We need a portable laser tracker: a motorised head on a tripod that follows a 38.1 mm (1.5 in) reflector ball and reports its position. The customers are inspection crews on aircraft jigs, ship sections and big machine beds. They walk round the job all day, so the head must turn without ever running out of turn. It also has to sight from 40° below level, over the top, and down to the same angle behind, because they check every setup in both faces. Plan on 150°/s and 300°/s². People will walk through the beam. When they do, it should find the ball and carry on, with no trip back to a home point. Reach is 50 m, and at 10 m I want the point within 0.1 mm.

One person sets it up. Keep the head under 16 kg and everything together under 30 kg. The head comes off by hand, without tools, and goes in our existing case, which is 550 x 250 x 250 mm inside. The tripod must also take other instruments on the standard 3 1/2 in-8 thread. Beam height is about 1.2 m with at least 200 mm of adjustment. A 25 N sideways shove at the top mustn't put it on the floor. It needs five hours away from a socket, IP54, 0 to 40 °C, and laser class 2 so nobody needs goggles.

We'll make 500 a year. We're a precision machining and instrument assembly shop and we buy in castings and mouldings. That volume won't carry press tools. We also have only a couple of people who can align optics, so that work has to happen on an open bench and not inside a finished head.

**Design reasoning**

## What 0.1 mm at 10 m asks for

- **Angle.** 0.1 mm over 10 m is 10 µrad. On an encoder track of 39 mm radius that is 39 mm × 10 µrad = 0.39 µm. Bearings, shafts and encoder seats decide this product.
- **Distance.** Air changes the reading by about 1 ppm per °C, or 10 µm at 10 m. The air has to be measured, by a probe behind the column, away from anything warm. That probe reads temperature and humidity only. Pressure adds about 0.27 ppm per hPa, so the controller also needs a barometer, which isn't in the model yet.
- **Motion.** Yoke and telescope weigh about 10 kg, with an inertia near 0.04 kg m². I size for 360°/s² (6.3 rad/s²): 0.25 N m plus about 0.15 for friction makes 0.4 N m.
- **Tipping.** 25.5 kg is 250 N. The feet stand on a radius of 375 mm, so the tipping edge is 187 mm from the middle.

## Choosing the layout

| Question | Chosen | Alternative, and why it loses |
|---|---|---|
| Steering the beam | The whole telescope turns, lasers included | A tilting mirror turns the beam by twice its own angle, so the encoder would have to resolve 0.2 µm |
| Measuring distance | Absolute meter plus interferometer | An interferometer alone loses its count when someone crosses the beam |
| Driving the axes | Frameless motors on the shafts | A gear with 10 µm of backlash at 50 mm radius leaves 0.2 mrad, or 2 mm at 10 m |
| Wires through azimuth | Slip ring with 18 rings | A cable wrap has an end |
| Wires through tilt | Loose loom that twists 145° each way | A second slip ring adds friction for an axis that never makes a full turn |
| Head to tripod | Three pins in vees, with a bayonet clamp | Screwing the head onto the 3 1/2 in thread means about four turns of a 14 kg instrument |
| Controller and battery | Hung on the column | In the head they add about 2.9 kg and break the 16 kg limit |

## Two axes that stay put from 0 to 40 °C

The vertical shaft runs in two 7007 bearings 56 mm apart. They sit in a steel cartridge, not directly in the aluminium base. Over 20 °C an aluminium seat of 62 mm would open about 0.015 mm more than the steel ring, and the seats are only 0.002 mm tight. Shaft, spacer and cartridge are all 420 stainless, so fits and preload move together.

Tilt runs in two 7005 bearings. The left one is located. The right one is pushed by a 120 N wave spring and then bonded.

Each axis has a glass disc with four read heads 90° apart, which average out its eccentricity.

The azimuth motor is rated at 1.6 N m against the 0.4 needed. The telescope, as a 3.1 kg drum, needs ½ × 3.1 × 0.096² × 6.3 = 0.09 N m, or about 0.12 with friction, against 0.5. Brass weights balance it, so neither axis has a brake.

## A yoke that is also the outside

One casting forms two trays that open outward, joined by a floor and a deck. The 76 mm bores for the tilt housings are machined in line. Boards, tilt motor and encoder go in from the sides, under moulded covers.

The telescope is 78 mm wide in an 82 mm gap, which leaves 2 mm each side. The front and rear brows slope at 55°, so the beam still passes at 55° below level.

The handle joins the tops of the uprights. A shim picked for each end keeps it from springing the bores out of line.

## Optics that are aligned in the open

Three milled blocks carry the optics. Square nests set the cubes' angles, and two dowels place each block on an H-section bench. Two 3° wedges in rotating rings steer each beam. Each wedge bends it about 27 mrad, so the pair reaches 54 mrad, where about 32 is needed. Both beams are steered through one 75 µm pinhole while the bench is bare, and the rings are then locked.

Two cameras with infrared lamps find the ball again after the beam is broken. A zoom camera gives the operator a view.

## A clamp worked by one thumb

40 N at 72 mm on the lever gives 2.9 N m. On a greased M12 × 1.75 draw bolt (friction about 0.11) that pulls down with about 1,500 N. The pins lie on a 42 mm radius, so with the head's 135 N a vee lifts at 1,635 × 0.021 = 34 N m, or 74 N at the handle. The tripod tips well before that. A sprung catch stops the lever from working back.

## Materials and processes at 500 a year

| Pieces | Material | Process, and what it asks of the shape |
|---|---|---|
| Yoke, handle, telescope shells, collar, bracket | Aluminium A356 | Investment cast, then machined; allows undrafted faces and 2.6 mm fins |
| Crown, leg clamps | Aluminium A356 | Gravity die cast with 1.5° draft, then bored |
| Column, legs, struts | Aluminium 6063-T6 tube | Sawn; leg and strut tubes bonded with 0.3 mm play for the tube's tolerance; the column turned to fit the crown and held by set screws |
| Shafts, cartridge, bearing housings, hubs | Stainless 420 | Turned; bearing seats on shafts and cartridge ground, with reliefs for the wheel |
| Draw bolt, coupling plate | Stainless 420 | Machined and hardened |
| Base, bench, optics blocks, zoom frame | Aluminium 6061-T6 | Turned or milled; pocket corners suit the cutter |
| Ring nuts, wedge rings, lens cells | Brass C360 | Turned |
| Side covers, aprons, cases | PC-ABS (V0 for the battery) | Injection moulded, 2.5 to 3 mm walls, 1° draft |
| Controller and battery holders | Aluminium 5052-H32 sheet | Laser cut; the controller's is bent; no press tool |
| Gaskets | Foam | Die cut, 3 mm squeezed to 2 |

Bought in: motors, bearings, slip ring, read heads, lasers, modulators, lenses, cameras, level, cells, connectors, levers and fasteners.

## Order of assembly

1. Build column, bracket, collar and legs onto the crown.
2. Fit cartridge, bearings, shaft, motor and code disc to the base housing. Close it with the cap, which carries slip ring and encoder.
3. Bolt on the yoke, then level and aprons.
4. Align the optics on the bare bench, then add cameras, weights and shells.
5. Lower the telescope between the uprights and fit stub shafts and housings from outside. Shim and screw in the handle before any tilt bearing is sprung or bonded.
6. Add tilt bearings, encoder, motor, boards and covers.
7. Fit the quick release to the crown, set on the head, hang both boxes and calibrate.

## Check against the brief

- **Endless turn:** met, through the slip ring.
- **40° below level in both faces:** met, 55°.
- **Sighting over the top:** missed within about 8° of straight up, where the handle blocks the beam. The telescope itself swings through. Before release the handle must clear the beam without costing the yoke its stiffness, unless the buyer agrees to the gap.
- **150°/s and 300°/s²:** met on torque, sized for 180°/s and 360°/s².
- **Carrying on after a broken beam:** provided for; to be tested.
- **50 m, and 0.1 mm at 10 m:** to be tested. My estimate is 75 µm at 10 m, and it counts on the barometer still to be added.
- **Head under 16 kg, all under 30 kg:** met by estimate, 13.8 and 25.5 kg; to be weighed.
- **Case of 550 × 250 × 250:** met, 477 × 221 × 196 mm with the telescope at its widest sweep.
- **Head off by hand:** met; unplug the cable, pull the catch and swing the lever 45°.
- **Set up by one person:** to be tried; the heaviest lift is the 13.8 kg head, onto a seat about 0.9 m up.
- **3 1/2 in-8 thread:** met, cut on the crown; the quick release's lock screw must first be loosened, and the quick release unscrewed with a hook spanner.
- **Beam at 1.2 m, 200 mm adjustment:** met, 1,089 to 1,347 mm with the legs at 20°.
- **25 N shove:** met. With the legs at 20°, the worst case is when they are shortest: 250 N × 0.162 m / 1.254 m = 32 N, or about 29 N with both boxes unhooked.
- **Five hours:** 14.8 V × 18.5 Ah = 274 Wh, which is 6.1 h at 45 W and about 5.5 h after converter losses, with a new, warm pack. Worn to 80%, the usual end of life, it gives 4.4 h: missed. Cold takes some too. Before release the tracker needs a larger pack or a second one, and then a run at 0 °C.
- **IP54:** to be tested. The skirt under the yoke laps the base by 5 mm with a 1 mm gap.
- **0 to 40 °C:** to be tested.
- **Class 2:** the red beam is trimmed to 0.5 mW against the 1 mW limit, and the invisible 780 nm beam must stay within class 1; to be tested.
- **No press tools, optics aligned on an open bench:** met.

One hazard I don't accept: off its tripod, the head tips over at about 15°, and 14 kg may land on someone. Before release the base needs a wider footing that still fits the case and leaves room for cable, lever and catch. The model still has the narrow footing, the handle that blocks the beam, and the pack that is too small once worn.

Weak spots I accept:

- The clamp depends on grease. Dry, it pulls only about 650 N; a vee then lifts at 785 N × 0.021 m = 16 N m, or 35 N at the handle, still above the 25 N shove.
- The distance scale rests on an oscillator that may age 0.5 ppm a year, so the tracker needs yearly calibration.
- Both boxes must be unhooked before the legs are folded.

design.py (build123d, millimetres) builds the pieces and their assembly, and ends with product, the parts list, where each made piece names the folder of its shop programs. Its other words: bodies: what moves as one, the first standing still; joins: how the copies of a body hold; joints: a tree, each at 0 in the pose drawn; after: joints that move first; stops: copies that meet at the end of a range; loops: pins that close a linkage; couples: gears, screws, belts and cables; springs: their two ends; cables: drawn only; order: each copy with the way it comes from, and how far; show: about six seconds of the product at work; yearly: how many are made in a year; spec: the ratings, loads, sizes and flows of such a product; turn: leaves its place by turning; drives: what moves each axis; tools: tool points with their payload; harnesses: wires and cables with their ends, holds and runs, cut to length. Part 1 of 7:

FILE: design.py
"""Portable absolute laser tracker on its tripod, with controller and battery."""

import functools
import math

from build123d import *


# ---- Fits and threads
GLUE, TUBE_GLUE = 0.1, 0.3  # play of a bonded seat, on the diameter: machined, and in or on a drawn tube
SLIP = 0.04  # play of a pilot or hub, on the diameter
SLIDE = 0.2  # play of a tube in its open clamp
TIGHT = 0.02  # interference of a pressed pin or ring
SQUEEZE = 0.2  # of a rubber lip or bush
GASKET_T, GASKET_GAP = 3, 2  # closed-cell EPDM foam: free, and squeezed by a third
PITCH = {2: 0.4, 2.5: 0.45, 3: 0.5, 4: 0.7, 5: 0.8, 6: 1, 8: 1.25, 12: 1.75}
FINE = 1  # pitch of ring nuts, ball seats and sockets
RELIEF = {0.7: (1.2, 0.5), 1: (2, 0.7), 1.25: (2.5, 0.9), 1.75: (3, 1.2), 3.175: (5, 2.2)}  # a thread's relief by its pitch: width, depth
CLEAR = {2: 2.2, 2.5: 2.7, 3: 3.4, 4: 4.5, 5: 5.5, 6: 6.6}
PILOT, PILOT_DEPTH = 2.4, 7.3  # for the 2.9 screws in plastic
HEAD_BORE = 8  # round the head of an M4 screw
WALL, DRAFT, ROOT_FILLET, SEAT_FILLET = 2.5, 1, 0.8, 0.3  # mouldings; seat: round a screw's head
CAST_DRAFT, CAST_FILLET = 1.5, 3
BOARD_T = 1.6

# ---- Tripod: heights over the floor
LEG_TURNS = (0, 120, 240)
SPLAY, SPLAY_FOLDED = 20, 2
HINGE_R, HINGE_Z, HINGE_X = 70, 855, 44.5  # x: a lug's spot faces
CROWN_Z, CROWN_H, CROWN_D, LUG_W, LUG_R = 880, 58, 124, 94, 90
CROWN_PARTING, CROWN_BORE, CROWN_HUB, CROWN_POCKET = -46, 50, 78, 42
CROWN_BEVEL = (3.2, 2.2)  # round the seat: wide, high
MOUNT_THREAD, MOUNT_PITCH, MOUNT_THREAD_L = 88.9, 3.175, 15.5  # 3 1/2 in - 8 instrument thread
COLUMN_D, COLUMN_WALL, COLUMN_Z, COLUMN_L = 60, 3, 455, 417
COLUMN_SCREW_Z = 840
PROBE, PROBE_TURN, PROBE_Z, PROBE_TAIL = (6, 50), 70, 750, 10  # the air probe, clipped behind the column, away from the controller's warmth
COLLAR_D, COLLAR_LOW, COLLAR_HIGH, COLLAR_PIN_R = 76, 11, 23, 50  # low and high: from the pins
COLLAR_BOLT_X, COLLAR_BOLT_Z, COLLAR_LUG_W = 45, 8, 22
COLLAR_STOP, COLLAR_STOP_TURN = (8, 65), -60  # a pin through both walls, as the folded struts multiply a hand's force by twenty
STRUT_L, STRUT_D, STRUT_WALL = 306, 15, 1.5
FORK_D, FORK_L, FORK_NOSE, FORK_SLOT, FORK_THROAT = 16, 30, 7, 6.3, 11
EAR_T, EAR_R, PIN_D, PIN_HOLE = 6, 8, 5, 5.1
SLIT, SPIGOT_L = 2, 18  # a clamp's saw cut; a bonded end in its tube

# ---- One leg: lengths down the leg from its hinge, y toward the column
TUBE_D, TUBE_WALL, TUBE_X, TUBE_TOE, TUBE_FROM, TUBE_L = 28, 2, 67, 2.25, 14, 625
CAP_D, CAP_UP, CAP_DOWN = 35, 20, 36
HINGE_D, HINGE_L, HINGE_SEAT, HINGE_THREAD = 10, 40, 7, 8  # ISO 7379; its shoulder stands in the crown
HINGE_BUSH, THRUST_T, HINGE_FACE_D = (12, 25), 6, 21
HINGE_SPRING = (18, 10.5, 1.2, 0.8)  # DIN 137 A 10: outside, bore, fitted height, strip
BRIDGE_AT, BRIDGE_W, BRIDGE_T, BRIDGE_END_T, BRIDGE_H = 610, 122, 49, 36, 32
SLEEVE_D, SLEEVE_END = 44, 704
CLAMP_LUG_X, CLAMP_LUG_W, CLAMP_LUG_TURN, CLAMP_LUG_HEEL = 42, 22, 15, 12  # turn: toward the column; heel: its rounded lower corner
CROSS_CUT, SAW_D, SAW_X, SAW_AT = 657, 125, 54, 708.5  # the slit runs out in the saw's arc
EAR_AT, EAR_Y = 592, 28
KNOB_AT, KNOB_BOSS, KNOB_THREAD, KNOB_FACE_D = 630, 34, 8, 20
LEVER_AT, LEVER_X, LEVER_THREAD, LEVER_FACE_D = 676, 31, 6, 14
CLAMP_LEVER, SMALL_LEVER = (45, 36, 25), (30, 19, 20)  # a leg's and the collar's: reach, height of the hub, stud
LEVER_NOTCHES = (45, 45, 15)  # where each leg's handle is dropped into its serration, from straight up toward the sleeve
LOWER_D, LOWER_WALL, LOWER_L = 34, 2.5, 368
TIP_FROM, TIP_TO, PLUG_H = 17, 39, 18  # up from the ball's centre
PLUG_HOLLOW = (22, 26)  # diameter, depth
BALL_D, BALL_Z, BALL_NECK, BALL_THREAD, BALL_THREAD_L, SPANNER = 16, 18, 7, 8, 16, 10
FOOT_D, FOOT_SOLE, FOOT_MOUTH, PAD_R, PAD_SEAT_D = 82, 2, 14.5, 30, 12.5
ANCHOR_D, ANCHOR_R = 5, 28  # a hole through the foot for a floor screw
SEAT_THREAD, SEAT_SPAN, SEAT_CONE, SEAT_PIN_D = 18, (3, 12), 120, 2.5
LEG_L = (HINGE_Z - BALL_Z) / math.cos(math.radians(SPLAY))

# ---- Quick release: heights over the crown
MOUNT_D, MOUNT_H, SEAT_D, SEAT_H = 117, 18, 113, 18
LOCK_Z, LOCK_T, LOCK_D, LOCK_PLAY = 21.5, 4, 88, 1  # play: under the seat's roof, for the thread lifts the plate as it opens
CATCH_TURN, CATCH_R, CATCH_Z, CATCH_FACE_D, CATCH_THREAD, CATCH_L = 115, 55.5, 23.3, 10, 6, 10.5  # the safety catch, an indexing plunger in the seat
CATCH_PIN, CATCH_STROKE, CATCH_BITE, CATCH_HEX = 3, 3.5, 3, (8, 5)  # bite: how far it stands in the plate's notch
CATCH_STEM, CATCH_SPRING, CATCH_SEATS = 1.8, (0.4, 2.5, 14), (-8, 4)  # its spring: wire, mean diameter, coils; the spring's seats on pin and body
SEAT_PIN, SEAT_PIN_R, SEAT_TURNS, SEAT_GAP = (5, 10), 42, (105, 225, 345), 0.3  # three half-sunk pins, on which the head's vees rest
COUPLING_PLAY = 0.6  # round the draw bolt, on the diameter, so that the vees alone place the head
# Greased, 40 N on the grip draws the head down with 1500 N; a vee then lifts at 34 N m, twice what tips the tripod
LOCK_AT, LOCK_TURN, LOCK_SPARE, LOCK_ARM_W, LOCK_ARM_R = -110, 45, 20, 8, 74  # spare: the lever's room to tighten further
LOCK_STOP, LOCK_STOP_R, LOCK_STOP_Z, LOCK_STOP_ROOM, LOCK_HUB = (4, 12), 38, 20.5, 2, 24  # the pin against which the lever opens; room: degrees then left in the gate
LOCK_ROOF, SEAT_TOP = LOCK_Z + LOCK_T + LOCK_PLAY, MOUNT_H + SEAT_H - SEAT_GAP
GRIP_FROM, GRIP_SIZE, GRIP_EDGE = 59, (18, 10, 26), 2
DRAW_THREAD, DRAW_NECK, DRAW_HEX, DRAW_TAP, LOCK_WASHER = 12, 3, (8, 3.5), (4, 11), (12, 4.3, 1.6)  # hex: across, long; tap: thread, depth
LOBE_D, LOBE_W, LOBE_T, LOBE_CORNER = 20, 6, 2.5, 1.5  # the draw bolt's bayonet
DRAW_NUT, DRAW_NUT_Z, DRAW_NUT_PIN_R = (24, 8), 27, 9  # M24 x 1 outside
MOUNT_SCREW_R, MOUNT_SCREW_Z, MOUNT_PILOT = 51.5, 5, 93
MOUNT_LOCK, MOUNT_LOCK_TURN, HOOK_HOLE, HOOK_TURNS = (6, 12), 60, (6, 6), (30, 150)  # a set screw on the crown's thread; holes for a hook spanner

# ---- Head: heights over its underside
HEAD_Z = CROWN_Z + MOUNT_H + SEAT_H
HEAD_H, TILT_Z = 477, 312
YAW, ELEVATION, TILT_SWING = 13, 6, 145
BASE_D, BASE_SPLIT, BASE_RIM = 122, 36, 94
BASE_SCREW_R, BASE_SCREW_Z, BASE_DOWEL_TURN, BASE_DOWEL_L = 54.5, 24, 30, 12
BASE_TOP, BASE_BOSS_D, LABYRINTH_GAP, LABYRINTH_PILOT = 101, 114, 1, 104
BASE_FLOOR, BASE_LEDGE, BASE_WELL_D, BASE_ROOM_D, BASE_PILOT_H = 11, 17, 56, 94, 8
COUPLING_Z, COUPLING_T, COUPLING_HUB, COUPLING_ARM, COUPLING_CORNER = 0.5, 7.8, 44, (57.5, 16), 6  # sunk in the underside, so that the head stands on its rim
COUPLING_SCREW_R, COUPLING_SCREW_Z, COUPLING_MOUTH, COUPLING_LEAD = 51.5, 5, 22, 1.5
LUG_SPAN, LUG_FILLET, VEE_RELIEF = (3, 5.3), 0.5, (2, 0.3)  # relief: width, and depth past the vee's root
COUPLING_TOP, VEE_ROOT, LOBE_Z = COUPLING_Z + COUPLING_T, SEAT_PIN[0] / math.sqrt(2) - SEAT_GAP, MOUNT_H + SEAT_H + LUG_SPAN[1]
BASE_SEAL, BASE_SEAL_Z = (97, 2), 40  # O-ring: bore, cord
RIB_FROM, RIB_PITCH, RIBS, RIB_GROOVE = 43, 8.5, 6, (3, 2)
SOCKET_Z, SOCKET_D, SOCKET_L, SOCKET_FACE_D = 22, 12, 14, 20
SOCKET_FLANGE, SOCKET_SEAL, SOCKET_RECESS = (18, 2.5), (12, 1.5), 1.15
SOCKET_FLATS, SOCKET_PLAY, SOCKET_WASHER = 10.5, 0.2, (15, 12.2, 0.5)  # two flats keep a socket from turning in its wall
NECK_D, NECK_TOP = 76, 152
CARTRIDGE_FLANGE_D, CARTRIDGE_Z, CARTRIDGE_PILOT, CARTRIDGE_SCREW_R, CARTRIDGE_SCREW_Z = 98, 93, 72, 43, 96.5  # the neck is a steel cartridge
AZ_BEARING, AZ_LOWER_Z = (35, 43.6, 62, 14), 82  # 7007, back to back: bore, inner ring, outside, width
AZ_UPPER_Z = NECK_TOP - AZ_BEARING[3]
AZ_STATOR, AZ_STATOR_Z = (100, 67, 28), 48  # outside, bore, length
LEAD_R, LEAD_TURN, LEAD_NOTCH = 45, 158, 12  # the motor leads' way past the code disc; their plug passes the notch
DUCT_D, DUCT_BORE, DUCT_Z, DUCT_HEAD, DUCT_BED = 3.5, 2.5, 27, (8, 1.5), 5
LEAD_WELL_R, LEAD_WELL_D, WELL_PLUG_L = 36, 20, 6  # under the duct: these leads are plugged through it once the base is shut
AZ_ROTOR, AZ_ROTOR_Z = (66, 50, 22), 51
AZ_SHAFT_Z, AZ_SHAFT_BORE, AZ_WIRE_BORE, AZ_THREAD = 24, 25, 20, 34
AZ_FLANGE_D, AZ_FLANGE_T, AZ_SHOULDER_D, AZ_PILOT, DOWEL_D = 70, 10, 42, 30, 4
SEAT_OVER, UNDERCUT = 0.002, (2, 0.3)  # a precision bearing's seat is ground to its measured ring, this much tight; a relief's width and depth
SPACER_OVER = 0.01  # gives back the preload that those fits add
GRINDING_RELIEF = (2.5, 0.3, 0.6, 15)  # DIN 509-E: width, depth, radius, angle of the ramp
PILOT_LEAD = 0.5  # the mating bore's chamfer, which clears that radius
AZ_NUT_Z, AZ_HUB_Z, AZ_THREAD_TOP, AZ_SLEEVE_Z = 25, 32, 35, 44
AZ_KEY_Z = AZ_SLEEVE_Z  # one key lies half in the rotor sleeve and half in the disc hub
AZ_NUT_D, NOTCH, AZ_WAIST = 46, (5, 2), (100, 134)  # notch: width, depth
SLIP_RING_Z, SLIP_RING_L, SLIP_SCREW_R, SLIP_POST_D = 19, 47, 17.5, 6.5
SLIP_TOP = SLIP_RING_Z + SLIP_RING_L + 10
DISC_D, DISC_BORE, DISC_T, TRACK_R = 84, 44, 2.5, 39  # read heads 78 apart
DISC_FLANGE_R, DISC_LAND_R, DISC_BOND = 29, 23.5, 0.2  # a disc lies on a narrow land, and beyond it on a layer of elastic adhesive
ENCODER_D, ENCODER_BORE, ENCODER_SCREW_R, READ_GAP = 92, 50, 42, 6.5  # gap: board's back to disc
READ_HEAD, ENCODER_PLUG_TURN, ENCODER_PLUG_ROOM = (9, 14, 4), 285, (34, -4, 13)  # room: from what radius, and from and to along the rim
AZ_POST, TILT_POST, READ_RING, READ_RING_PILOT, READ_RING_FOOT, READ_RING_THREAD = 12, 8, (90, 52, 2.5), (67, 2), 8, 8  # the read heads' carriers: heights; outside, bore, thickness
KEY_W, KEY_L, KEY_DEPTH, KEYWAY_DEPTH = 4, 12, 2.5, 1.8
KEYSEAT_FILLET, KEY_EDGE = 0.5, 0.3  # the key's chamfer clears the fillet
YOKE_Z, YOKE_FLOOR, DECK_Z, DECK_T, DECK_SCREW_R = 104, 8, 165, 12, 27
DECK_PAD, DECK_FILLET, DECK_END, LABYRINTH_RECESS = (72, 1.5), 2, 59, 2  # the seat for the shaft: across, high
GAP, WEB, RIM, PAD_X = 41, 49, 4.5, 52  # from the middle: an upright's inner face, its web's back, its machined pad
FACE_SLOPE = math.tan(math.radians(6))
HEAD_ROWS = [  # height, half width, half depth, seam, corner radius
    (YOKE_Z, 110.5, 64, 79, 15),
    (165, 110.5, 64, 78.5, 15),
    (225, 110, 63, 78, 15),
    (280, 107.5, 61, 76.5, 15),
    (330, 103, 56, 73.5, 14),
    (380, 94.5, 46, 69, 12),
    (430, 80.5, 32, 62, 9),
    (475, 63.5, 17, 55, 5),
]
SEAM = [(HEAD_ROWS[0][3], YOKE_Z - 25), *[(x, z) for z, _, _, x, _ in HEAD_ROWS], (HEAD_ROWS[-1][3] - 5, HEAD_H + 26)]
COVER_SCREWS = [(-38, 117), (38, 117), (-38, 232), (0, 232), (38, 232), (-24, 361), (24, 361)]
COVER_POST_X, COVER_WELL_D, FLUTE, FLUTE_Z = 82, 6.2, (100, 14, 1.1), 174
TIP_SCREW, TIP_POST_X, TIP_INSERT = (0, 440), 63, (4, 3, 4)  # holds a cover's tip from inside; insert: outside, thread, length
COVER_HOLE, TIP_HOLE = 3.6, 3.9  # wide, for the scatter of the long cover's shrinkage
TIP_CORE = (3.4, 12, 1.2)  # that boss is cored down to the wall: diameter, depth, corner
COVER_RIB, COVER_RIB_ZS = (1.2, 7.5), (117, 174, 232, 361, 400)  # thickness and height
YOKE_RIB_T, YOKE_RIBS = 4, [  # they tie the posts to the rim and the bearing's pad; from and to: y, z, height
    ((-58, 232, 11), (58, 232, 11)),
    ((0, 356, 2), (*TIP_SCREW, 10)),
    *[((side * 38, 232, 10), (side * 19, 272, 2)) for side in (1, -1)],
    *[((side * 24, 361, 6), (side * 44, 367, 10)) for side in (1, -1)],
]
SIDE_BOARD, SIDE_BOARD_X, SIDE_BOARD_Z, SIDE_BOARD_HOLES = (96, 92), 61, 173, (86, 82)
WIRE_HOLE_Z, WIRE_HOLE_D, WIRE_WINDOW, CLIP_AT, CLIP_H = 192, 20, 22, (-16, 240), 30
APRON_R, APRON_LOW, APRON_TONGUE, APRON_HALF = 64.5, 94, 60, GAP - GASKET_GAP
BROW_Y, BROW_Z, BROW_SLOPE = 66, 210, TILT_SWING - 90  # its face leans back, so that the lowest beam passes it
SADDLE, SADDLE_Z = 14, 209.5  # behind the brow it falls toward the middle, under the telescope
RIDGE_Z, RIDGE_FALL = 213.5, 4  # the aprons meet on a ridge, which sheds water
GUTTER_X, GUTTER_Y, GUTTER_W, GUTTER_FALL, GUTTER_DRAFT, GUTTER_FILLET = 12, 6, 5, 6, 5, 0.7  # drains the saddle through the brow; y: where it begins
APRON_LUG_H, APRON_LUG_T, APRON_BOSS_D, APRON_INSERT, SADDLE_GAP = 10, 2, 7.5, (4, 3, 4), 1  # insert: outside, thread, length
SILL_R, SILL_H = APRON_R - WALL - GASKET_GAP, 4  # the rim of the yoke's floor, and the foam that seals an apron's foot against it
APRON_SCREWS = [(y, z) for y in (-40, 40) for z in (150, 188)]
LAMP, LAMP_X, LAMP_UP, LAMP_T = (36, 6), -18, 10, 4  # up the brow's face
LEVEL_Y, LEVEL_H, LEVEL_HOLES = 45, 22, [(-14, 0), (14, 0)]
HANDLE_Z, HANDLE_SCREW_Y, HANDLE_SEAT_D, HANDLE_END, HANDLE_CORNER = 465, 6.5, 10, (26, 18, 0.5), 7  # end: depth, height, rise
HANDLE_SHIM = 0.5  # picked from 0.4 to 0.6 to fill the measured gap, so that the handle doesn't spring the uprights
HANDLE_HALF, HANDLE_SCREWS = GAP - HANDLE_SHIM, [(-HANDLE_SCREW_Y, 0), (HANDLE_SCREW_Y, 0)]
BOARD_POSTS = [(y * SIDE_BOARD_HOLES[0] / 2, SIDE_BOARD_Z + z * SIDE_BOARD_HOLES[1] / 2) for y in (-1, 1) for z in (-1, 1)]

# ---- Tilt axis: distances from the middle plane
TILT_BEARING, TILT_BEARING_X = (25, 32, 47, 12), 48  # 7005, back to back
TILT_HUB_X, TILT_NUT_X, STUB_END, TILT_THREAD, TILT_THREAD_X, TILT_KEY_X = 60, 78, 85, 24, 76, 69
TILT_NUT_D, TILT_NUT_H, STUB_SHOULDER_D, STUB_PILOT_L, LINER_BORE, LINER_BARB = 36, 6, 29, 5, 12, 0.35
STUB_FLANGE_D, STUB_FLANGE_T, STUB_PILOT, STUB_BORE, STUB_SCREW_R = 48, 5, 22, 15, 19
HOUSING_D, HOUSING_FLANGE_D, HOUSING_FLANGE_X, HOUSING_SCREW_R = 76, 92, 58, 42
SMALL_DOWEL, HOUSING_DOWEL_TURN = (3, 10), 22
RECESS_D, RECESS_X, RETAINER, RETAINER_SCREW_R, LABYRINTH_L = 71, 44.6, (66, 41, 3), 28.5, 7  # retainer: outside, bore, thickness
TILT_STATOR, TILT_STATOR_X = (70, 45, 18), 62
TILT_ROTOR, TILT_ROTOR_X = (44, 32, 13), 64
STOP_R, STOP_D, BUFFER_D, BUFFER_L, BUFFER_TURNS = 29.5, 4, 7, 5, (67, 113)

# ---- Telescope: from the crossing of the axes, beam toward -y
SCOPE_R, SCOPE_HALF, BENCH_HALF, BENCH_WALL = 96, 39, 35, 8
FIN_PITCH, FIN_GAP, FIN_ROOT = 5, 2.4, 92.5
SHELL_LAND, SHELL_RELIEF, SHELL_RECESS = (65, 40), 0.8, 2  # the lands that lie on the bench: long, half high
SHIELD = (74, 69, 62, 54, 44, 26)  # heights at which the grooves end, from the middle one outward
SHELL_SCREWS = [(y, z) for y in (-60, 60) for z in (-30, 13)]  # each can be tilted clear of the uprights, so the shells come off in place
BEZEL, BEZEL_Y, WINDOW_D, WINDOW_T = (48, 34), 90, 24, 2
WINDOW_AT, WINDOW_TILT = 4, 3  # the beam's window and the wave plates lean, so that their reflections miss the detectors
EYE_X, EYE_Z, EYE_D, ILLUMINATOR_D, BEZEL_T = 18.5, 6, 6, 5, 3
ZOOM_Z, ZOOM_WINDOW_Y = 38, 77
BENCH_L, BENCH_TOP, BENCH_LOW, BENCH_DECK = 128, 19, -50, 8
BENCH_BEVEL, SIDE_BORE, KEY_HOLE = 10, 6, 5
BLOCK, BEAM_D, CUBE, CAN_D, CAN_X, CAN_PLAY = 24, 8, 10, 9, 8, 1
NEST_RELIEF, NEST_RELIEFS = 3.2, (9, 9)  # holes in the corners of a cube's square nest
ADM_Z = -BLOCK - BENCH_DECK
VIEW_Y, TRACK_Y, DICHROIC_Y, AOM_Y, CRYSTAL_Y = -58, -40, -20, 11, 10
PLATE_AT, SPLITTER_AT, ISOLATOR_AT, LASER_AT, BLOCK_END = -11, 22, 29, 46, 55  # from a modulator's middle
BRAGG, BRAGG_SCREW, BRAGG_SCREWS = 0.35, (2, 6), [(-6.5, 3), (6.5, 3)]  # the acousto-optic modulator's angle to the beam, and the two screws that set it
PIVOT_PIN, PIVOT_RISE = (3, 8), 2.5  # it turns on this pin
# Two 3 degree wedges before each meter are turned to steer its beam by up to 54 mrad: 12 for the modulator's shifted order, and at worst 20 for the play of all seats
WEDGE_ATS, WEDGE, WEDGE_ANGLE, WEDGE_RING_L, WEDGE_BORE = (-23, -19), (5, 1.2), 3, 4, 4  # their rings' fronts, from a modulator's middle
WEDGE_AT, WEDGE_LEAN, DICHROIC_TURN = 2.3, 8, -4  # the wedges lean, and the dichroic cube is turned in its coating's plane, so that no face reflects into a detector
TOMMY_D, TOMMY_AT, TOMMY_TURNS, TOMMY_SLOT, WEDGE_SCREW, WEDGE_SCREW_AT = 1, 1, (30, 90, 150), (6, 3), (2, 8), 2.6  # at: from a ring's front; slot: width, floor from the beam
# Expander: f 6.2 into a 75 um pinhole, which passes 6 mrad each way and so stops the unshifted order; then f 35, screwed into focus
EXPANDER_Y, OBJECTIVE_D, OBJECTIVE_T, OBJECTIVE_Y = -25.5, 15, 4, -71.4  # y: the rear faces of sleeve and objective
CELL_THREAD, CELL_L, CELL_LIP, CELL_ROOM = 20, 7, 1, 10  # the objective's cell, M20 x 1, and its thread in the block
BEAM_SPAN, IFM_SPAN, ADM_SPAN = (-78, -12.5), (AOM_Y + WEDGE_ATS[0], AOM_Y + BLOCK_END), (-32, CRYSTAL_Y + BLOCK_END)
BEAM_SCREWS, IFM_SCREWS, ADM_SCREWS = [(-9, -49), (9, -29)], [(9, 25.5), (-9, 47)], [(9, 39), (-9, -28)]
BEAM_DOWELS, IFM_DOWELS, ADM_DOWELS, DOWEL_RISE = [(-9, -60), (9, -17)], [(9, -8), (-9, 58)], [(-9, -19), (9, 58)], 4  # rise: over the deck
MODULATOR, MODULATOR_POCKET, FILM = (13, 18, 14), (15, 26), (5, 1)  # film: a plate cemented to a cube
SLEEVE_L, SLEEVE_LIP, COLLIMATOR_D, DIODE_FLANGE = 8, (4, 0.6), 4.7, (5.6, 1.2)  # for TO-56 cans; lip: bore, length
LASER_SLEEVE, LASER_FLANGE, LASER_CAP, LASER_LEADS = (12, 9), (9, 0.5), (8.2, 4.5), (2.54, 9)  # for the interferometer's cooled laser, a TO-5 can
DIODE_CAP, CENTRING = (3.6, 2.3), 0.2  # a laser's play in its sleeve, in which it is centred while lit
LENS_CELL, LENS_CELL_PITCH, LENS_CELL_ATS = (8, 3), 0.5, (0.3, 1.3)  # a collimator's cell: thread, length; its depth in the red and the infrared sleeve
LENS_CELL_LIP, LENS_CELL_SLOT = 0.3, (1, 0.5)
DIODE_LEADS, DETECTOR_LEADS, LEAD_HOLE = (1, 4), (2.54, 6), 0.7  # radius and places of a can's ring of leads, one place empty
FLANK_BOARD, INFRARED_BOARD, FLANK_SCREWS, FLANK_GAP = (56, 22), (50, 22), [(0, -7), (0, 7)], 5  # the boards beside the optics blocks
LASER_BOARD_AT, DIODE_X = (LASER_AT + SPLITTER_AT) / 2, (LASER_AT - SPLITTER_AT) / 2
TRIMMERS, TRIMMER_HOLE = [(-23, 6), (-11, -7)], 2.5  # on the laser and infrared boards: they set the beams' power
TRACK_BOARD_Y, DETECTOR_X = (TRACK_Y + VIEW_Y) / 2, (TRACK_Y - VIEW_Y) / 2
SEARCH_BOARD, SEARCH_BOARD_DROP, SEARCH_SCREWS, WASHER_T = (48, 36), 4, (18, 18), 0.5
SCOPE_BOARD, SCOPE_BOARD_HOLES, WAY_X, SCOPE_BOARD_WAY = (69, 96), (62, 84), 21, (8, 20)
LOOM_GRIP, LOOM_HOLE_D, LOOM_D = (-WAY_X, 13), 5, 2.4  # a grommet in the telescope board keeps the loom's twist from its plug

# ---- Zoom camera, 21 to 220 mm: heights from its own axis, y as in the telescope
ZOOM_FRAME, ZOOM_FOOT, ZOOM_RIM, ZOOM_LID, LID_SCREWS = (48, 106), BENCH_TOP - ZOOM_Z, 13, 14, (40, 99)
ZOOM_FLANGE, ZOOM_FLANGE_T, ZOOM_SCREWS = (69, 66), 5, (62, 56)
ZOOM_BAY, ZOOM_BAY_W, ZOOM_FLOOR, SENSOR_Y, SENSOR = (-46, 33), 42, -12, 42, (9.5, 9.5, 3)
BARREL_D, BARREL_L, BARREL_THREAD, BARREL_SPIGOT, RING_THREAD, RING_T, RING_SLOT = 28, 17, 20, 6.5, 24, 3.5, (1.5, 0.8)
FRONT_LENS, FRONT_LENS_AT, ZOOM_LENS, LENS_RIM = (22, 6), 7, (12, 4), 1
GUIDE_X, ROD_Z, ROD_D, ROD_L, SLIDE_BUSH, ROD_BUFFER, ROD_BUFFER_Y = 14, -6, 3, 100, (5, 12), (6, 2), 6
LEAD_SCREW_Z, LEAD_SCREW_D, JOURNAL_D, LEAD_NUT, TIP_BUSH = 4, 3, 2, (6, 10), (4, 4)
STEPPER, STEPPER_FLANGE_T, STEPPER_SCREW_R, STEPPER_TURN = (10, 12), 1, 7.5, 45
CARRIER_T, CARRIER_YS = 6, (-20, 18.3)
APERTURE_STOP, EXTENDER, EXTENDER_Y = (9.9, 5, 0.5), (6, 2.5), 33.5
WEIGHT, WEIGHT_X, WEIGHT_Y, WEIGHT_HOLES = (10, 40, 16), 29.5, 0, [(0, -12), (0, 12)]

# ---- Controller and battery: x across, y up, z out from the back
BRACKET_Z, BRACKET_H, BRACKET_D, BRACKET_ARM_W, BRACKET_RISE = 666, 32, 72, 36, 74
BRACKET_BOLT_Y, BRACKET_LUG_W, BRACKET_THREAD = 43, 22, 6
HOLDER_T, HOLDER_W, HOLDER_DROP, CLAW_L, CLAW_H, CLAW_PLAY = 3, 80, 8, 38, 32, 0.5
HANGER_DROP, HANGER_X, HANGER_NECK, HANGER_SLOT, UNHOOK = 28, 25, 6, (1, 1.2), 27  # slot: for a screwdriver
INSERT, INSERT_HOLE = (5, 4, 6), 7.5  # outside, thread, length
CONTROLLER, CONTROLLER_SPLIT = (114, 206, 42), 32
CONTROLLER_AT = (-60, 38, 745, 9)  # turn about the column, radius and height of the upper back edge, lean
BATTERY, BATTERY_SPLIT = (84, 206, 47), 32
BATTERY_AT = (60, 66, 743, 5.5)
BATTERY_UNHOOK = 17  # its holder's slots are shorter, so that it lifts off between the legs
CASE_R, CASE_EDGE = 8, 4
CONTROLLER_WALL, CASE_WELL_D = 3, 8.6
GROOVE, GASKET, LAP = (1.3, 3.7, 7), (1.5, 3.5, GASKET_T), (1.3, WALL, 2.5)  # from and to, in from the rim, and height
TONGUE = (1.5, 3, GROOVE[2] - GASKET_GAP)
DISPLAY, DISPLAY_Y, DISPLAY_T = (56, 64), -38, 5
DISPLAY_SOCKET = (22, -14)
BUMPER_LAP, BUMPER_T = 3, 5
CONTROLLER_POSTS, CONTROLLER_POST_Z = (88, 176), 29
MAIN_BOARD, MAIN_BOARD_HOLES, MAIN_BOARD_Z = (92, 138), (82, 128), 9.5
PORT_Z, PORT_YS, VENT_Y = 21, (0, -22, -44, -66, 22), -85  # sensor, power, network, air probe, button
BATTERY_PORT_Y, BATTERY_PORT_Z, BATTERY_VENT_Z = 87, 13, 19  # the vent is in the underside
SPRUE_Y, SPRUE_SLOT = 14, 8  # the sprue's scar on each case's back runs in a slot of its holder
DIRECTOR, MELT = (2, 0.7, 30), 0.5  # the weld's energy director: in from the rim, width, flank; its height, by which the lid sinks
PLUG_RISE, PLUG_TAIL = 24.5, 30
CELLS, CELLS_Y, CELL_PAD, CELL_RIBS = (76, 162, 35), -12.5, (36, 140, 4), (-60, 0, 60)


def ear_place(splay):
    """Radius and height of a strut's lower pin."""
    a = math.radians(splay)
    return HINGE_R + EAR_AT * math.sin(a) - EAR_Y * math.cos(a), HINGE_Z - EAR_AT * math.cos(a) - EAR_Y * math.sin(a)


def collar_height(splay):
    r, z = ear_place(splay)
    return z + math.sqrt(STRUT_L**2 - (r - COLLAR_PIN_R) ** 2)


COLLAR_Z = collar_height(SPLAY)
STRUT_LEAN = math.degrees(math.asin((ear_place(SPLAY)[0] - COLLAR_PIN_R) / STRUT_L))
COLLAR_STOP_Z = collar_height(SPLAY_FOLDED) + COLLAR_HIGH + COLLAR_STOP[0] / 2
UP = (Align.CENTER, Align.CENTER, Align.MIN)
DOWN = (Align.CENTER, Align.CENTER, Align.MAX)


# ======== Sketches and features that many pieces share
def circle_of(r, count, start=0):
    turns = [math.radians(start + 360 * k / count) for k in range(count)]
    return [(r * math.cos(a), r * math.sin(a)) for a in turns]


def from_below(points):
    """The same places on a face that looks down."""
    return [(x, -y) for x, y in points]


def corners(width, height):
    return [(x * width / 2, y * height / 2) for x in (-1, 1) for y in (-1, 1)]


def at_z(z, way=1):
    """A level face that looks up or down; its x is the piece's."""
    return Plane((0, 0, z), (1, 0, 0), (0, 0, way))


def at_x(x, way=1):
    """A face that looks along x; its y is the piece's z."""
    return Plane((x, 0, 0), (0, way, 0), (way, 0, 0))


def at_y(y, way=1):
    """A face that looks along y; its y is the piece's z."""
    return Plane((0, y, 0), (-way, 0, 0), (0, way, 0))


def outline(points, plane=Plane.XZ):
    """A closed sketch through (u, v) or (u, v, corner radius)."""
    with BuildSketch(plane) as sketch:
        with BuildLine():
            Polyline([p[:2] for p in points], close=True)
        make_face()
        for u, v, radius in (p for p in points if len(p) == 3):
            fillet(sketch.vertices().sort_by_distance((u, v, 0))[0], radius)
    return sketch.sketch


def mirrored(half):
    """The points of a whole outline from those of its right half."""
    return half + [(-p[0], *p[1:]) for p in half[::-1]]


def rounded_rectangle(plane, width, height, radius, at=(0, 0)):
    with BuildSketch(plane) as sketch:
        with Locations(at):
            RectangleRounded(width, height, radius)
    return sketch.sketch


def slot(plane, length, width, at=(0, 0), turn=0):
    with BuildSketch(plane) as sketch:
        with Locations(at):
            SlotOverall(length, width, rotation=turn)
    return sketch.sketch


def on(face, points):
    """Places on a plane, or in a frame."""
    frame = face.location if isinstance(face, Plane) else face
    return [frame * Pos(*p) for p in points]


def drill(face, points, d, depth):
    with Locations(*on(face, points)):
        Cylinder(d / 2, depth, align=DOWN, mode=Mode.SUBTRACT)


def tap(face, points, d, depth):
    """Blind threads, with the core hole three pitches deeper."""
    drill(face, points, d, depth)
    drill(face, points, d - PITCH[d], depth + 3 * PITCH[d])


def dowel_holes(face, points, d, depth):
    """Blind and reamed, with the drilled hole 1 deeper."""
    drill(face, points, d, depth)
    drill(face, points, round(d - 0.2, 1), depth + 1)


def countersink(face, points, d, depth):
    drill(face, points, CLEAR[d], depth)
    with Locations(*on(face, points)):
        Cone(d / 2, 1.12 * d, 0.62 * d, align=DOWN, mode=Mode.SUBTRACT)


def lead_in(face, d):
    with Locations(face):
        Cone(d / 2 - PILOT_LEAD, d / 2 + PILOT_LEAD, 2 * PILOT_LEAD, align=DOWN, mode=Mode.SUBTRACT)


def posts(face, points, d, height, draft=DRAFT, mode=Mode.ADD):
    """Drafted bosses that are d across at the face and widen behind it."""
    with Locations(*on(face, points)):
        Cone(d / 2 + height * math.tan(math.radians(draft)), d / 2, height, align=DOWN, mode=mode)


def wells(floor, points, d, depth, corner, draft=DRAFT):
    """Cored holes that are d across at their rounded floor and widen behind it."""
    profile = outline([(0, 0), (d / 2, 0, corner), (d / 2 + lean(depth, draft), -depth), (0, -depth)])
    for place in on(floor, points):
        revolve(place * profile, place.z_axis, mode=Mode.SUBTRACT)


def blend(part, radius=ROOT_FILLET):
    """Rounds the edges where the last feature meets the rest."""
    fillet(part.edges(Select.NEW), radius)


def block(xs, ys, zs, mode=Mode.ADD):
    with Locations((xs[0], ys[0], zs[0])):
        Box(xs[1] - xs[0], ys[1] - ys[0], zs[1] - zs[0], align=Align.MIN, mode=mode)


def hub_keyway(bore, zs):  # DIN 6885
    block((0, bore / 2 + KEYWAY_DEPTH), (-KEY_W / 2, KEY_W / 2), zs, Mode.SUBTRACT)


def grinding_relief(r, start, end, next_seat=None):
    """Profile from a seat's end: a ramp down, then a radius into a shoulder or a ramp up to the next seat."""
    _, depth, radius, angle = GRINDING_RELIEF
    ramp = math.copysign(lean(depth, 90 - angle), end - start)
    return [(r, start), (r - depth, start + ramp), *([(r - depth, end - ramp), (next_seat, end)] if next_seat else [(r - depth, end, radius)])]


def keyseat(d, z):
    with BuildPart() as seat:
        extrude(slot(at_x(d / 2 - KEY_DEPTH), KEY_L, KEY_W, (0, z), 90), KEY_W)
        fillet(seat.edges().group_by(Axis.X)[0], KEYSEAT_FILLET)
    return seat.part


def groove(rs, zs):
    revolve(outline([(rs[0], zs[0]), (rs[1], zs[0]), (rs[1], zs[1]), (rs[0], zs[1])]), mode=Mode.SUBTRACT)


def spanner_flats(zs):
    for side in (-1, 1):
        block((-SPANNER, SPANNER), sorted((side * SPANNER / 2, side * SPANNER)), zs, Mode.SUBTRACT)


def threaded_end(d, pitch, shoulder, end):
    """Profile of an outside thread from its shoulder: relief, crest and lead-in."""
    (width, depth), sign = RELIEF[pitch], math.copysign(1, end - shoulder)
    return [(d / 2 - depth, shoulder), (d / 2 - depth, shoulder + sign * width), (d / 2, shoulder + sign * width), (d / 2, end - sign * depth), (d / 2 - depth, end)]


def bonded_end(bore, shoulder, sign):
    """Profile of a spigot that is bonded into a tube, from its shoulder: two glue grooves and a lead-in."""
    r = (bore - TUBE_GLUE) / 2
    steps = [(0, 0), *[p for at in (4, 11) for p in ((0, at), (0.4, at), (0.4, at + 2), (0, at + 2))], (0, SPIGOT_L - 1), (1, SPIGOT_L)]
    return [(r - depth, shoulder + sign * along) for depth, along in steps]


def lean(height, angle=CAST_DRAFT):
    return height * math.tan(math.radians(angle))


def drafted(sketch, face, height, angle=CAST_DRAFT):
    """A sketch drawn on XY, raised from a face with its sides leaning in."""
    with BuildPart() as form:
        extrude(sketch, height, dir=(0, 0, 1))
        draft(form.faces().filter_by(Plane.XY, reverse=True), Plane.XY, angle)
    return face * form.part


def make_curved_washer(outside, bore, height, strip):
    with BuildPart() as washer:
        with BuildSketch(Plane.XZ):
            with BuildLine():
                low = ThreePointArc((-outside / 2, 0), (0, height - strip), (outside / 2, 0))
                high = ThreePointArc((-outside / 2, strip), (0, height), (outside / 2, strip))
                Line(low @ 0, high @ 0)
                Line(low @ 1, high @ 1)
            make_face()
        extrude(amount=outside, both=True)
        add(make_ring(outside - SLIP, bore, 2 * height), mode=Mode.INTERSECT)
    return washer.part


def make_ring(outside, bore, length):
    with BuildPart() as ring:
        Cylinder(outside / 2, length, align=UP)
        Hole(bore / 2)
    return ring.part


def make_round(d, length, edge=0.2):
    with BuildPart() as rod:
        Cylinder(d / 2, length, align=UP)
        chamfer(rod.edges().filter_by(GeomType.CIRCLE), edge)
    return rod.part


def make_brick(length, width, height):
    with BuildPart() as brick:
        Box(length, width, height, align=UP)
    return brick.part


def make_board(size, holes, hole_d=3.2):
    with BuildPart() as board:
        extrude(rounded_rectangle(Plane.XY, *size, 3), BOARD_T)
        drill(at_z(BOARD_T), corners(*holes), hole_d, BOARD_T)
    return board.part


# ======== Tripod
TUBE_PLACES = [Rot(0, 0, turn) * Pos(TUBE_X, 0, 0) * Rot(0, TUBE_TOE, 0) for turn in (0, 180)]
TUBE_SOCKETS = [Pos(0, 0, BRIDGE_AT) * tube * Pos(0, 0, -TUBE_FROM - TUBE_L) for tube in TUBE_PLACES]  # their floors, in the clamp
CLAMP_LUG = Rot(0, 0, CLAMP_LUG_TURN)
COLLAR_STOP_PLACE = Rot(0, 0, COLLAR_STOP_TURN) * at_y(COLUMN_D / 2).location * Pos(0, COLLAR_STOP_Z - COLUMN_Z)  # on the column's right, toward the back
PROBE_CLIP_PLACE = Rot(0, 0, PROBE_TURN) * at_x(COLUMN_D / 2).location * Pos(0, PROBE_Z - COLUMN_Z)


def crown_form():
    """The crown's outside as cast: a hub and three lugs, with draft both ways from the parting."""
    side = [(0, -1), (-58, -1), (-80, -7, 8), (-84, -25, 6), (lean(13) - LUG_R, -33, 4), (-LUG_R, CROWN_PARTING), (lean(12) - LUG_R, -CROWN_H, 11), (0, -CROWN_H)]
    half, r = LUG_W / 2, CROWN_D / 2
    rises = [(lean(CROWN_H + CROWN_PARTING), -CROWN_H), (0, CROWN_PARTING), (lean(-CROWN_PARTING), 0)]
    with BuildPart() as lug:
        extrude(outline(side, Plane.YZ), half, both=True)
        extrude(outline(mirrored([(half - less, z) for less, z in rises])), LUG_R + 1, both=True, mode=Mode.INTERSECT)
    with BuildPart() as form:
        revolve(outline([(0, -CROWN_H), *[(r + 1 - less, z) for less, z in rises], (0, 0)]))
        chamfer(form.edges().sort_by(Axis.Z)[-1], *CROWN_BEVEL, reference=form.faces().sort_by(Axis.Z)[-1])
        with PolarLocations(0, len(LEG_TURNS)):
            add(lug.part)
        fillet(form.edges().filter_by(GeomType.PARABOLA), CAST_FILLET)
    return form.part


def crown_pocket():
    """Hollows a lug from below, between the hub and the two hinge bosses."""
    half = [(12, -78), (12, -59), (39, -59), (39, -28)]
    with BuildSketch() as plan:
        add(outline(mirrored(half), Plane.XY))
        Circle(CROWN_HUB / 2, mode=Mode.SUBTRACT)
        fillet(plan.vertices(), 4.5)
    with BuildPart() as pocket:
        add(drafted(plan.sketch, at_z(-CROWN_H), CROWN_POCKET))
        fillet(pocket.edges().group_by(Axis.Z)[-1], CAST_FILLET)
    return pocket.part


def make_crown():
    hinge, socket = HINGE_Z - CROWN_Z, COLUMN_Z + COLUMN_L - CROWN_Z
    bore, way_through = (COLUMN_D + GLUE) / 2, CROWN_BORE / 2
    form, pocket = crown_form(), crown_pocket()
    with BuildPart() as crown:
        add(form)
        revolve(outline([(0, 0), *threaded_end(MOUNT_THREAD, MOUNT_PITCH, 0, MOUNT_THREAD_L), (0, MOUNT_THREAD_L)]))
        with PolarLocations(0, len(LEG_TURNS)):
            add(pocket, mode=Mode.SUBTRACT)
        for turn in LEG_TURNS:
            for side in (1, -1):
                face, centre = Rot(0, 0, turn) * at_x(side * HINGE_X, side).location, [(-side * HINGE_R, hinge)]
                extrude(slot(face * Pos(*centre[0]) * Rot(0, 0, -side * SPLAY), 2 * HINGE_FACE_D, HINGE_FACE_D, (-side * HINGE_FACE_D / 2, 0)), 3, mode=Mode.SUBTRACT)  # the leg slides on along it
                drill(face, centre, HINGE_D, HINGE_SEAT)
                tap(face * Pos(0, 0, -HINGE_SEAT), centre, HINGE_THREAD, 16)
            drill(Rot(0, 0, turn) * at_y(CROWN_D / 2 + 1).location, [(0, COLUMN_SCREW_Z - CROWN_Z)], 8, 36)
        revolve(outline([(0, -CROWN_H), (bore + 1, -CROWN_H), (bore, 1 - CROWN_H), (bore, socket), (way_through, socket), (way_through, MOUNT_THREAD_L - 1),
                         (way_through + 1, MOUNT_THREAD_L), (0, MOUNT_THREAD_L)]), mode=Mode.SUBTRACT)
    return crown.part


def make_tube(d, wall, length):
    return make_ring(d, d - 2 * wall, length)


def make_column():
    with BuildPart() as column:
        add(make_tube(COLUMN_D, COLUMN_WALL, COLUMN_L))
        drill(COLLAR_STOP_PLACE, [(0, 0)], COLLAR_STOP[0] - TIGHT, COLUMN_D)
        drill(PROBE_CLIP_PLACE, [(0, 0)], 3, 2 * COLUMN_WALL)
    return column.part


def make_column_cap():
    bore, r = COLUMN_D - 2 * COLUMN_WALL, COLUMN_D / 2 + 2.5
    with BuildPart() as cap:
        revolve(outline([(0, -5), (r, -5, 2), (r, 0), *bonded_end(bore, 0, 1), (bore / 2 - 3, SPIGOT_L), (bore / 2 - 3, -1, 1), (0, -1)]))
    return cap.part


def make_leg_cap():
    square, bore = Rot(0, -TUBE_TOE, 0), (TUBE_D + TUBE_GLUE) / 2
    with BuildPart() as cap:
        revolve(outline([(0, CAP_UP), (CAP_D / 2, CAP_UP, 9), (CAP_D / 2, -CAP_DOWN, 1.5), (bore + 0.5, -CAP_DOWN), (bore, 0.5 - CAP_DOWN), (bore, -TUBE_FROM), (0, -TUBE_FROM)]))
        drill(square * at_x(CAP_D).location, [(0, 0)], HINGE_BUSH[0], 2 * CAP_D)
        drill(square * at_x(HINGE_X + HINGE_L - HINGE_SEAT - HINGE_SPRING[2] - TUBE_X, -1).location, [(0, 0)], HINGE_FACE_D, 10)
        drill(square * at_x(HINGE_X + THRUST_T - TUBE_X).location, [(0, 0)], HINGE_FACE_D, 5)
    return cap.part


def make_leg_tube():
    return make_tube(TUBE_D, TUBE_WALL, TUBE_L)


def make_lower_leg():
    return make_tube(LOWER_D, LOWER_WALL, LOWER_L)


def leg_clamp_form(ear_stock=0.0):
    """The clamp as cast, before its bores: bridge, sleeve with its lug, and the strut's ear. z = 0 is the bridge's top, where the die parts."""
    x, middle, end, ear = BRIDGE_W / 2, BRIDGE_T / 2, BRIDGE_END_T / 2, BRIDGE_AT - EAR_AT
    half = [(14, -EAR_Y - EAR_R, 5), (19, -middle, 4), (40, -middle, 20), (x, -end, 18), (x, end - 2, 18), (16, middle, 60)]  # seen from below
    low = BRIDGE_AT - SLEEVE_END
    with BuildSketch() as plan:
        Circle(SLEEVE_D / 2)
        Rectangle(CLAMP_LUG_X, CLAMP_LUG_W + 3.5, align=(Align.MIN, Align.CENTER))
        fillet(plan.vertices().filter_by_position(Axis.X, 1, BRIDGE_W), 6)
    with BuildPart() as sleeve:
        add(drafted(plan.sketch, at_z(-BRIDGE_H, -1), -low - BRIDGE_H))
        heel = CLAMP_LUG_X - CLAMP_LUG_HEEL
        revolve(outline([(0, 0), (heel - low, 0), (heel, low, CLAMP_LUG_HEEL), (0, low)]), mode=Mode.INTERSECT)
        fillet(sleeve.edges().filter_by(lambda edge: edge.bounding_box().max.Z < BRIDGE_AT - LEVER_AT), 1.5)
    with BuildPart() as form:
        add([drafted(outline(mirrored(half), Plane.XY), at_z(0, -1), BRIDGE_H), CLAMP_LUG * sleeve.part])
        fillet(form.faces().filter_by(Plane.XY).sort_by(Axis.Z)[1].inner_wires()[0].edges(), 1.5)
        near, far, top = EAR_Y - EAR_R, EAR_Y + EAR_R, ear + EAR_R
        extrude(outline([(near, 0, 2), (near - 2.5, 0), (EAR_Y, -1), (far, 0), (far - lean(top), top, 7), (near + lean(top), top, 7)], Plane.YZ), EAR_T / 2 + ear_stock, both=True)
    return form.part


def make_leg_clamp():
    """Bridge between the two tubes, with the slit sleeve that grips the lower leg."""
    low, ear, knob, bolt, cut = (BRIDGE_AT - s for s in (SLEEVE_END, EAR_AT, KNOB_AT, LEVER_AT, CROSS_CUT))
    with BuildPart() as clamp:
        add(leg_clamp_form())
        drill(at_x(EAR_T), [(EAR_Y, ear)], PIN_HOLE, 2 * EAR_T)
        drill(Plane.XY, [(0, 0)], LOWER_D + SLIDE, -low)
        for socket in TUBE_SOCKETS:
            drill(socket * Rot(180, 0, 0), [(0, 0)], TUBE_D + TUBE_GLUE, BRIDGE_H)
        with Locations(CLAMP_LUG):
            drill(at_y(-SLIT / 2, -1), [(SAW_X, BRIDGE_AT - SAW_AT)], SAW_D, SLIT)
            block((0, BRIDGE_W), (-BRIDGE_T, BRIDGE_T), (cut - SLIT, cut), Mode.SUBTRACT)
            drill(at_y(0), [(-LEVER_X, bolt)], CLEAR[LEVER_THREAD], CLAMP_LUG_W)
            drill(at_y(-CLAMP_LUG_W / 2), [(-LEVER_X, bolt)], LEVER_FACE_D, 5)
            drill(at_y(0, -1), [(LEVER_X, bolt)], LEVER_THREAD, CLAMP_LUG_W)
        drill(at_y(BRIDGE_T), [(0, knob)], KNOB_THREAD, BRIDGE_T)
        drill(at_y(KNOB_BOSS, -1), [(0, knob)], KNOB_FACE_D, 5)
    return clamp.part


def make_leg_plug():
    with BuildPart() as plug:
        revolve(outline([(0, PLUG_H), (LOWER_D / 2 + 1, PLUG_H, 2), (LOWER_D / 2 + 1, 0), *bonded_end(LOWER_D - 2 * LOWER_WALL, 0, -1), (0, -SPIGOT_L)]))
        drill(at_z(-SPIGOT_L, -1), [(0, 0)], *PLUG_HOLLOW)
    return plug.part

def make_leg_tip():
    """z = 0 is the centre of the ball below it."""
    r = LOWER_D / 2 + 1
    with BuildPart() as tip:
        revolve(outline([(0, TIP_FROM), (8, TIP_FROM), (r, TIP_TO - 4), (r, TIP_TO), *bonded_end(LOWER_D - 2 * LOWER_WALL, TIP_TO, 1), (0, TIP_TO + SPIGOT_L)]))
        tap(at_z(TIP_FROM, -1), [(0, 0)], BALL_THREAD, BALL_THREAD_L + 3)
    return tip.part


def make_ball_stud():
    end = TIP_FROM + BALL_THREAD_L
    with BuildPart() as stud:
        with BuildSketch(Plane.XZ) as profile:
            Circle(BALL_D / 2)
            split(bisect_by=Plane.YZ)
            add(outline([(0, 0), (BALL_NECK / 2, 0), (BALL_NECK / 2, 11, 1.5), (6, 13.5), (6, TIP_FROM), *threaded_end(BALL_THREAD, PITCH[BALL_THREAD], TIP_FROM, end), (0, end)], Plane.XY))
            fillet(profile.vertices().sort_by_distance((BALL_NECK / 2, BALL_D / 2 - 1, 0))[0], 1.2)
        revolve()
        spanner_flats((11, TIP_FROM))
    return stud.part


def make_foot():
    r, top, (width, _) = BALL_D / 2 + 0.05, BALL_Z + 4, RELIEF[FINE]
    with BuildPart() as foot:
        revolve(outline([(0, FOOT_SOLE), (FOOT_D / 2, FOOT_SOLE, 1), (FOOT_D / 2, 7, 2), (13, 15, 4), (10.5, top, 1), (0, top)]))
        with Locations((0, 0, BALL_Z)):
            Sphere(r, mode=Mode.SUBTRACT)
        drill(at_z(BALL_Z), [(0, 0)], 2 * r, BALL_Z)
        Hole(FOOT_MOUTH / 2)
        drill(at_z(SEAT_SPAN[1]), [(0, 0)], SEAT_THREAD, SEAT_SPAN[1])  # M18 x 1 for the ball seat
        groove((0, SEAT_THREAD / 2 + 0.2), (SEAT_SPAN[1] + 1 - width, SEAT_SPAN[1] + 1))
        drill(at_z(FOOT_SOLE + 1), circle_of(PAD_R, 3, 90), PAD_SEAT_D, 1)
        drill(at_z(top), [(ANCHOR_R, 0)], ANCHOR_D, top)
    return foot.part


def make_ball_seat():
    """Screwed up by a pin spanner until its cone grips the ball."""
    (low, top), r, half = SEAT_SPAN, SEAT_THREAD / 2, math.radians(SEAT_CONE / 2)
    apex, lead = BALL_Z - BALL_D / 2 / math.sin(half), RELIEF[FINE][1]
    with BuildPart() as seat:
        revolve(outline([(0, low), (r - lead, low), (r, low + lead), (r, top - lead), (r - lead, top), ((top - apex) * math.tan(half), top), (0, apex)]))
        drill(at_z(low, -1), circle_of(5.5, 2), SEAT_PIN_D, 3)
    return seat.part


def collar_form():
    """The collar as cast, before its bore. z = 0 is the height of the struts' pins."""
    with BuildPart() as form:
        with Locations(Pos(0, 0, -COLLAR_LOW) * Rot(0, 0, 90)):
            Cylinder(COLLAR_D / 2, COLLAR_LOW + COLLAR_HIGH, align=UP)
        fillet(form.edges().filter_by(GeomType.CIRCLE), 1)
        extrude(rounded_rectangle(at_z(COLLAR_BOLT_Z), 30, COLLAR_LUG_W, 3, (COLLAR_BOLT_X - 5, 0)), 12, both=True)
        for turn in LEG_TURNS:
            extrude(Rot(0, 0, turn) * slot(Plane.YZ, 40, 2 * EAR_R, (20 - COLLAR_PIN_R - EAR_R, 0)), EAR_T / 2, both=True)
        barrel = form.faces().filter_by(GeomType.CYLINDER).sort_by(SortBy.AREA)[-1]
        fillet([edge for root in barrel.inner_wires() for edge in root.edges()], 1.5)
    return form.part


def make_collar():
    """Slides on the column and carries the struts."""
    with BuildPart() as collar:
        add(collar_form())
        for turn in LEG_TURNS:
            drill(Rot(0, 0, turn) * at_x(EAR_T).location, [(-COLLAR_PIN_R, 0)], PIN_HOLE, 2 * EAR_T)
        Hole((COLUMN_D + SLIDE) / 2)
        block((0, COLLAR_D), (-SLIT / 2, SLIT / 2), (-COLLAR_LOW, COLLAR_HIGH), Mode.SUBTRACT)
        drill(at_y(0), [(-COLLAR_BOLT_X, COLLAR_BOLT_Z)], CLEAR[LEVER_THREAD], COLLAR_LUG_W / 2)
        drill(at_y(0, -1), [(COLLAR_BOLT_X, COLLAR_BOLT_Z)], LEVER_THREAD, COLLAR_LUG_W / 2)
    return collar.part


def make_strut_tube():
    return make_tube(STRUT_D, STRUT_WALL, STRUT_L - 2 * FORK_L)


def make_strut_fork():
    """Its pin lies along x at the origin; the tube goes on toward +z."""
    with BuildPart() as fork:
        revolve(outline([(0, -FORK_NOSE), (FORK_D / 2, -FORK_NOSE, 3), (FORK_D / 2, FORK_L), *bonded_end(STRUT_D - 2 * STRUT_WALL, FORK_L, 1), (0, FORK_L + SPIGOT_L)]))
        block((-FORK_SLOT / 2, FORK_SLOT / 2), (-FORK_D, FORK_D), (-FORK_NOSE, FORK_THROAT), Mode.SUBTRACT)
        drill(at_x(FORK_D), [(0, 0)], PIN_D - TIGHT, 2 * FORK_D)
    return fork.part


# ======== Quick release; z = 0 is the crown's top
MOUNT_SCREWS, COUPLING_SCREWS = circle_of(MOUNT_SCREW_R, 3, 90), circle_of(COUPLING_SCREW_R, len(SEAT_TURNS), SEAT_TURNS[0])
LOCK_STOP_AT = circle_of(LOCK_STOP_R, 1, LOCK_AT + LOCK_TURN + math.degrees(math.asin((LOCK_ARM_W + LOCK_STOP[0]) / 2 / LOCK_STOP_R)))
CATCH_PLACE = Rot(0, 0, CATCH_TURN) * at_x(CATCH_R).location * Pos(0, CATCH_Z)
MOUNT_LOCK_PLACE, *HOOK_PLACES = [Rot(0, 0, turn) * at_x(MOUNT_D / 2).location * Pos(0, MOUNT_H / 2) for turn in (MOUNT_LOCK_TURN, *HOOK_TURNS)]
SEAT_PINS = [Rot(0, 0, turn) * at_x(SEAT_PIN_R - SEAT_PIN[1] / 2).location * Pos(0, SEAT_TOP) for turn in SEAT_TURNS]
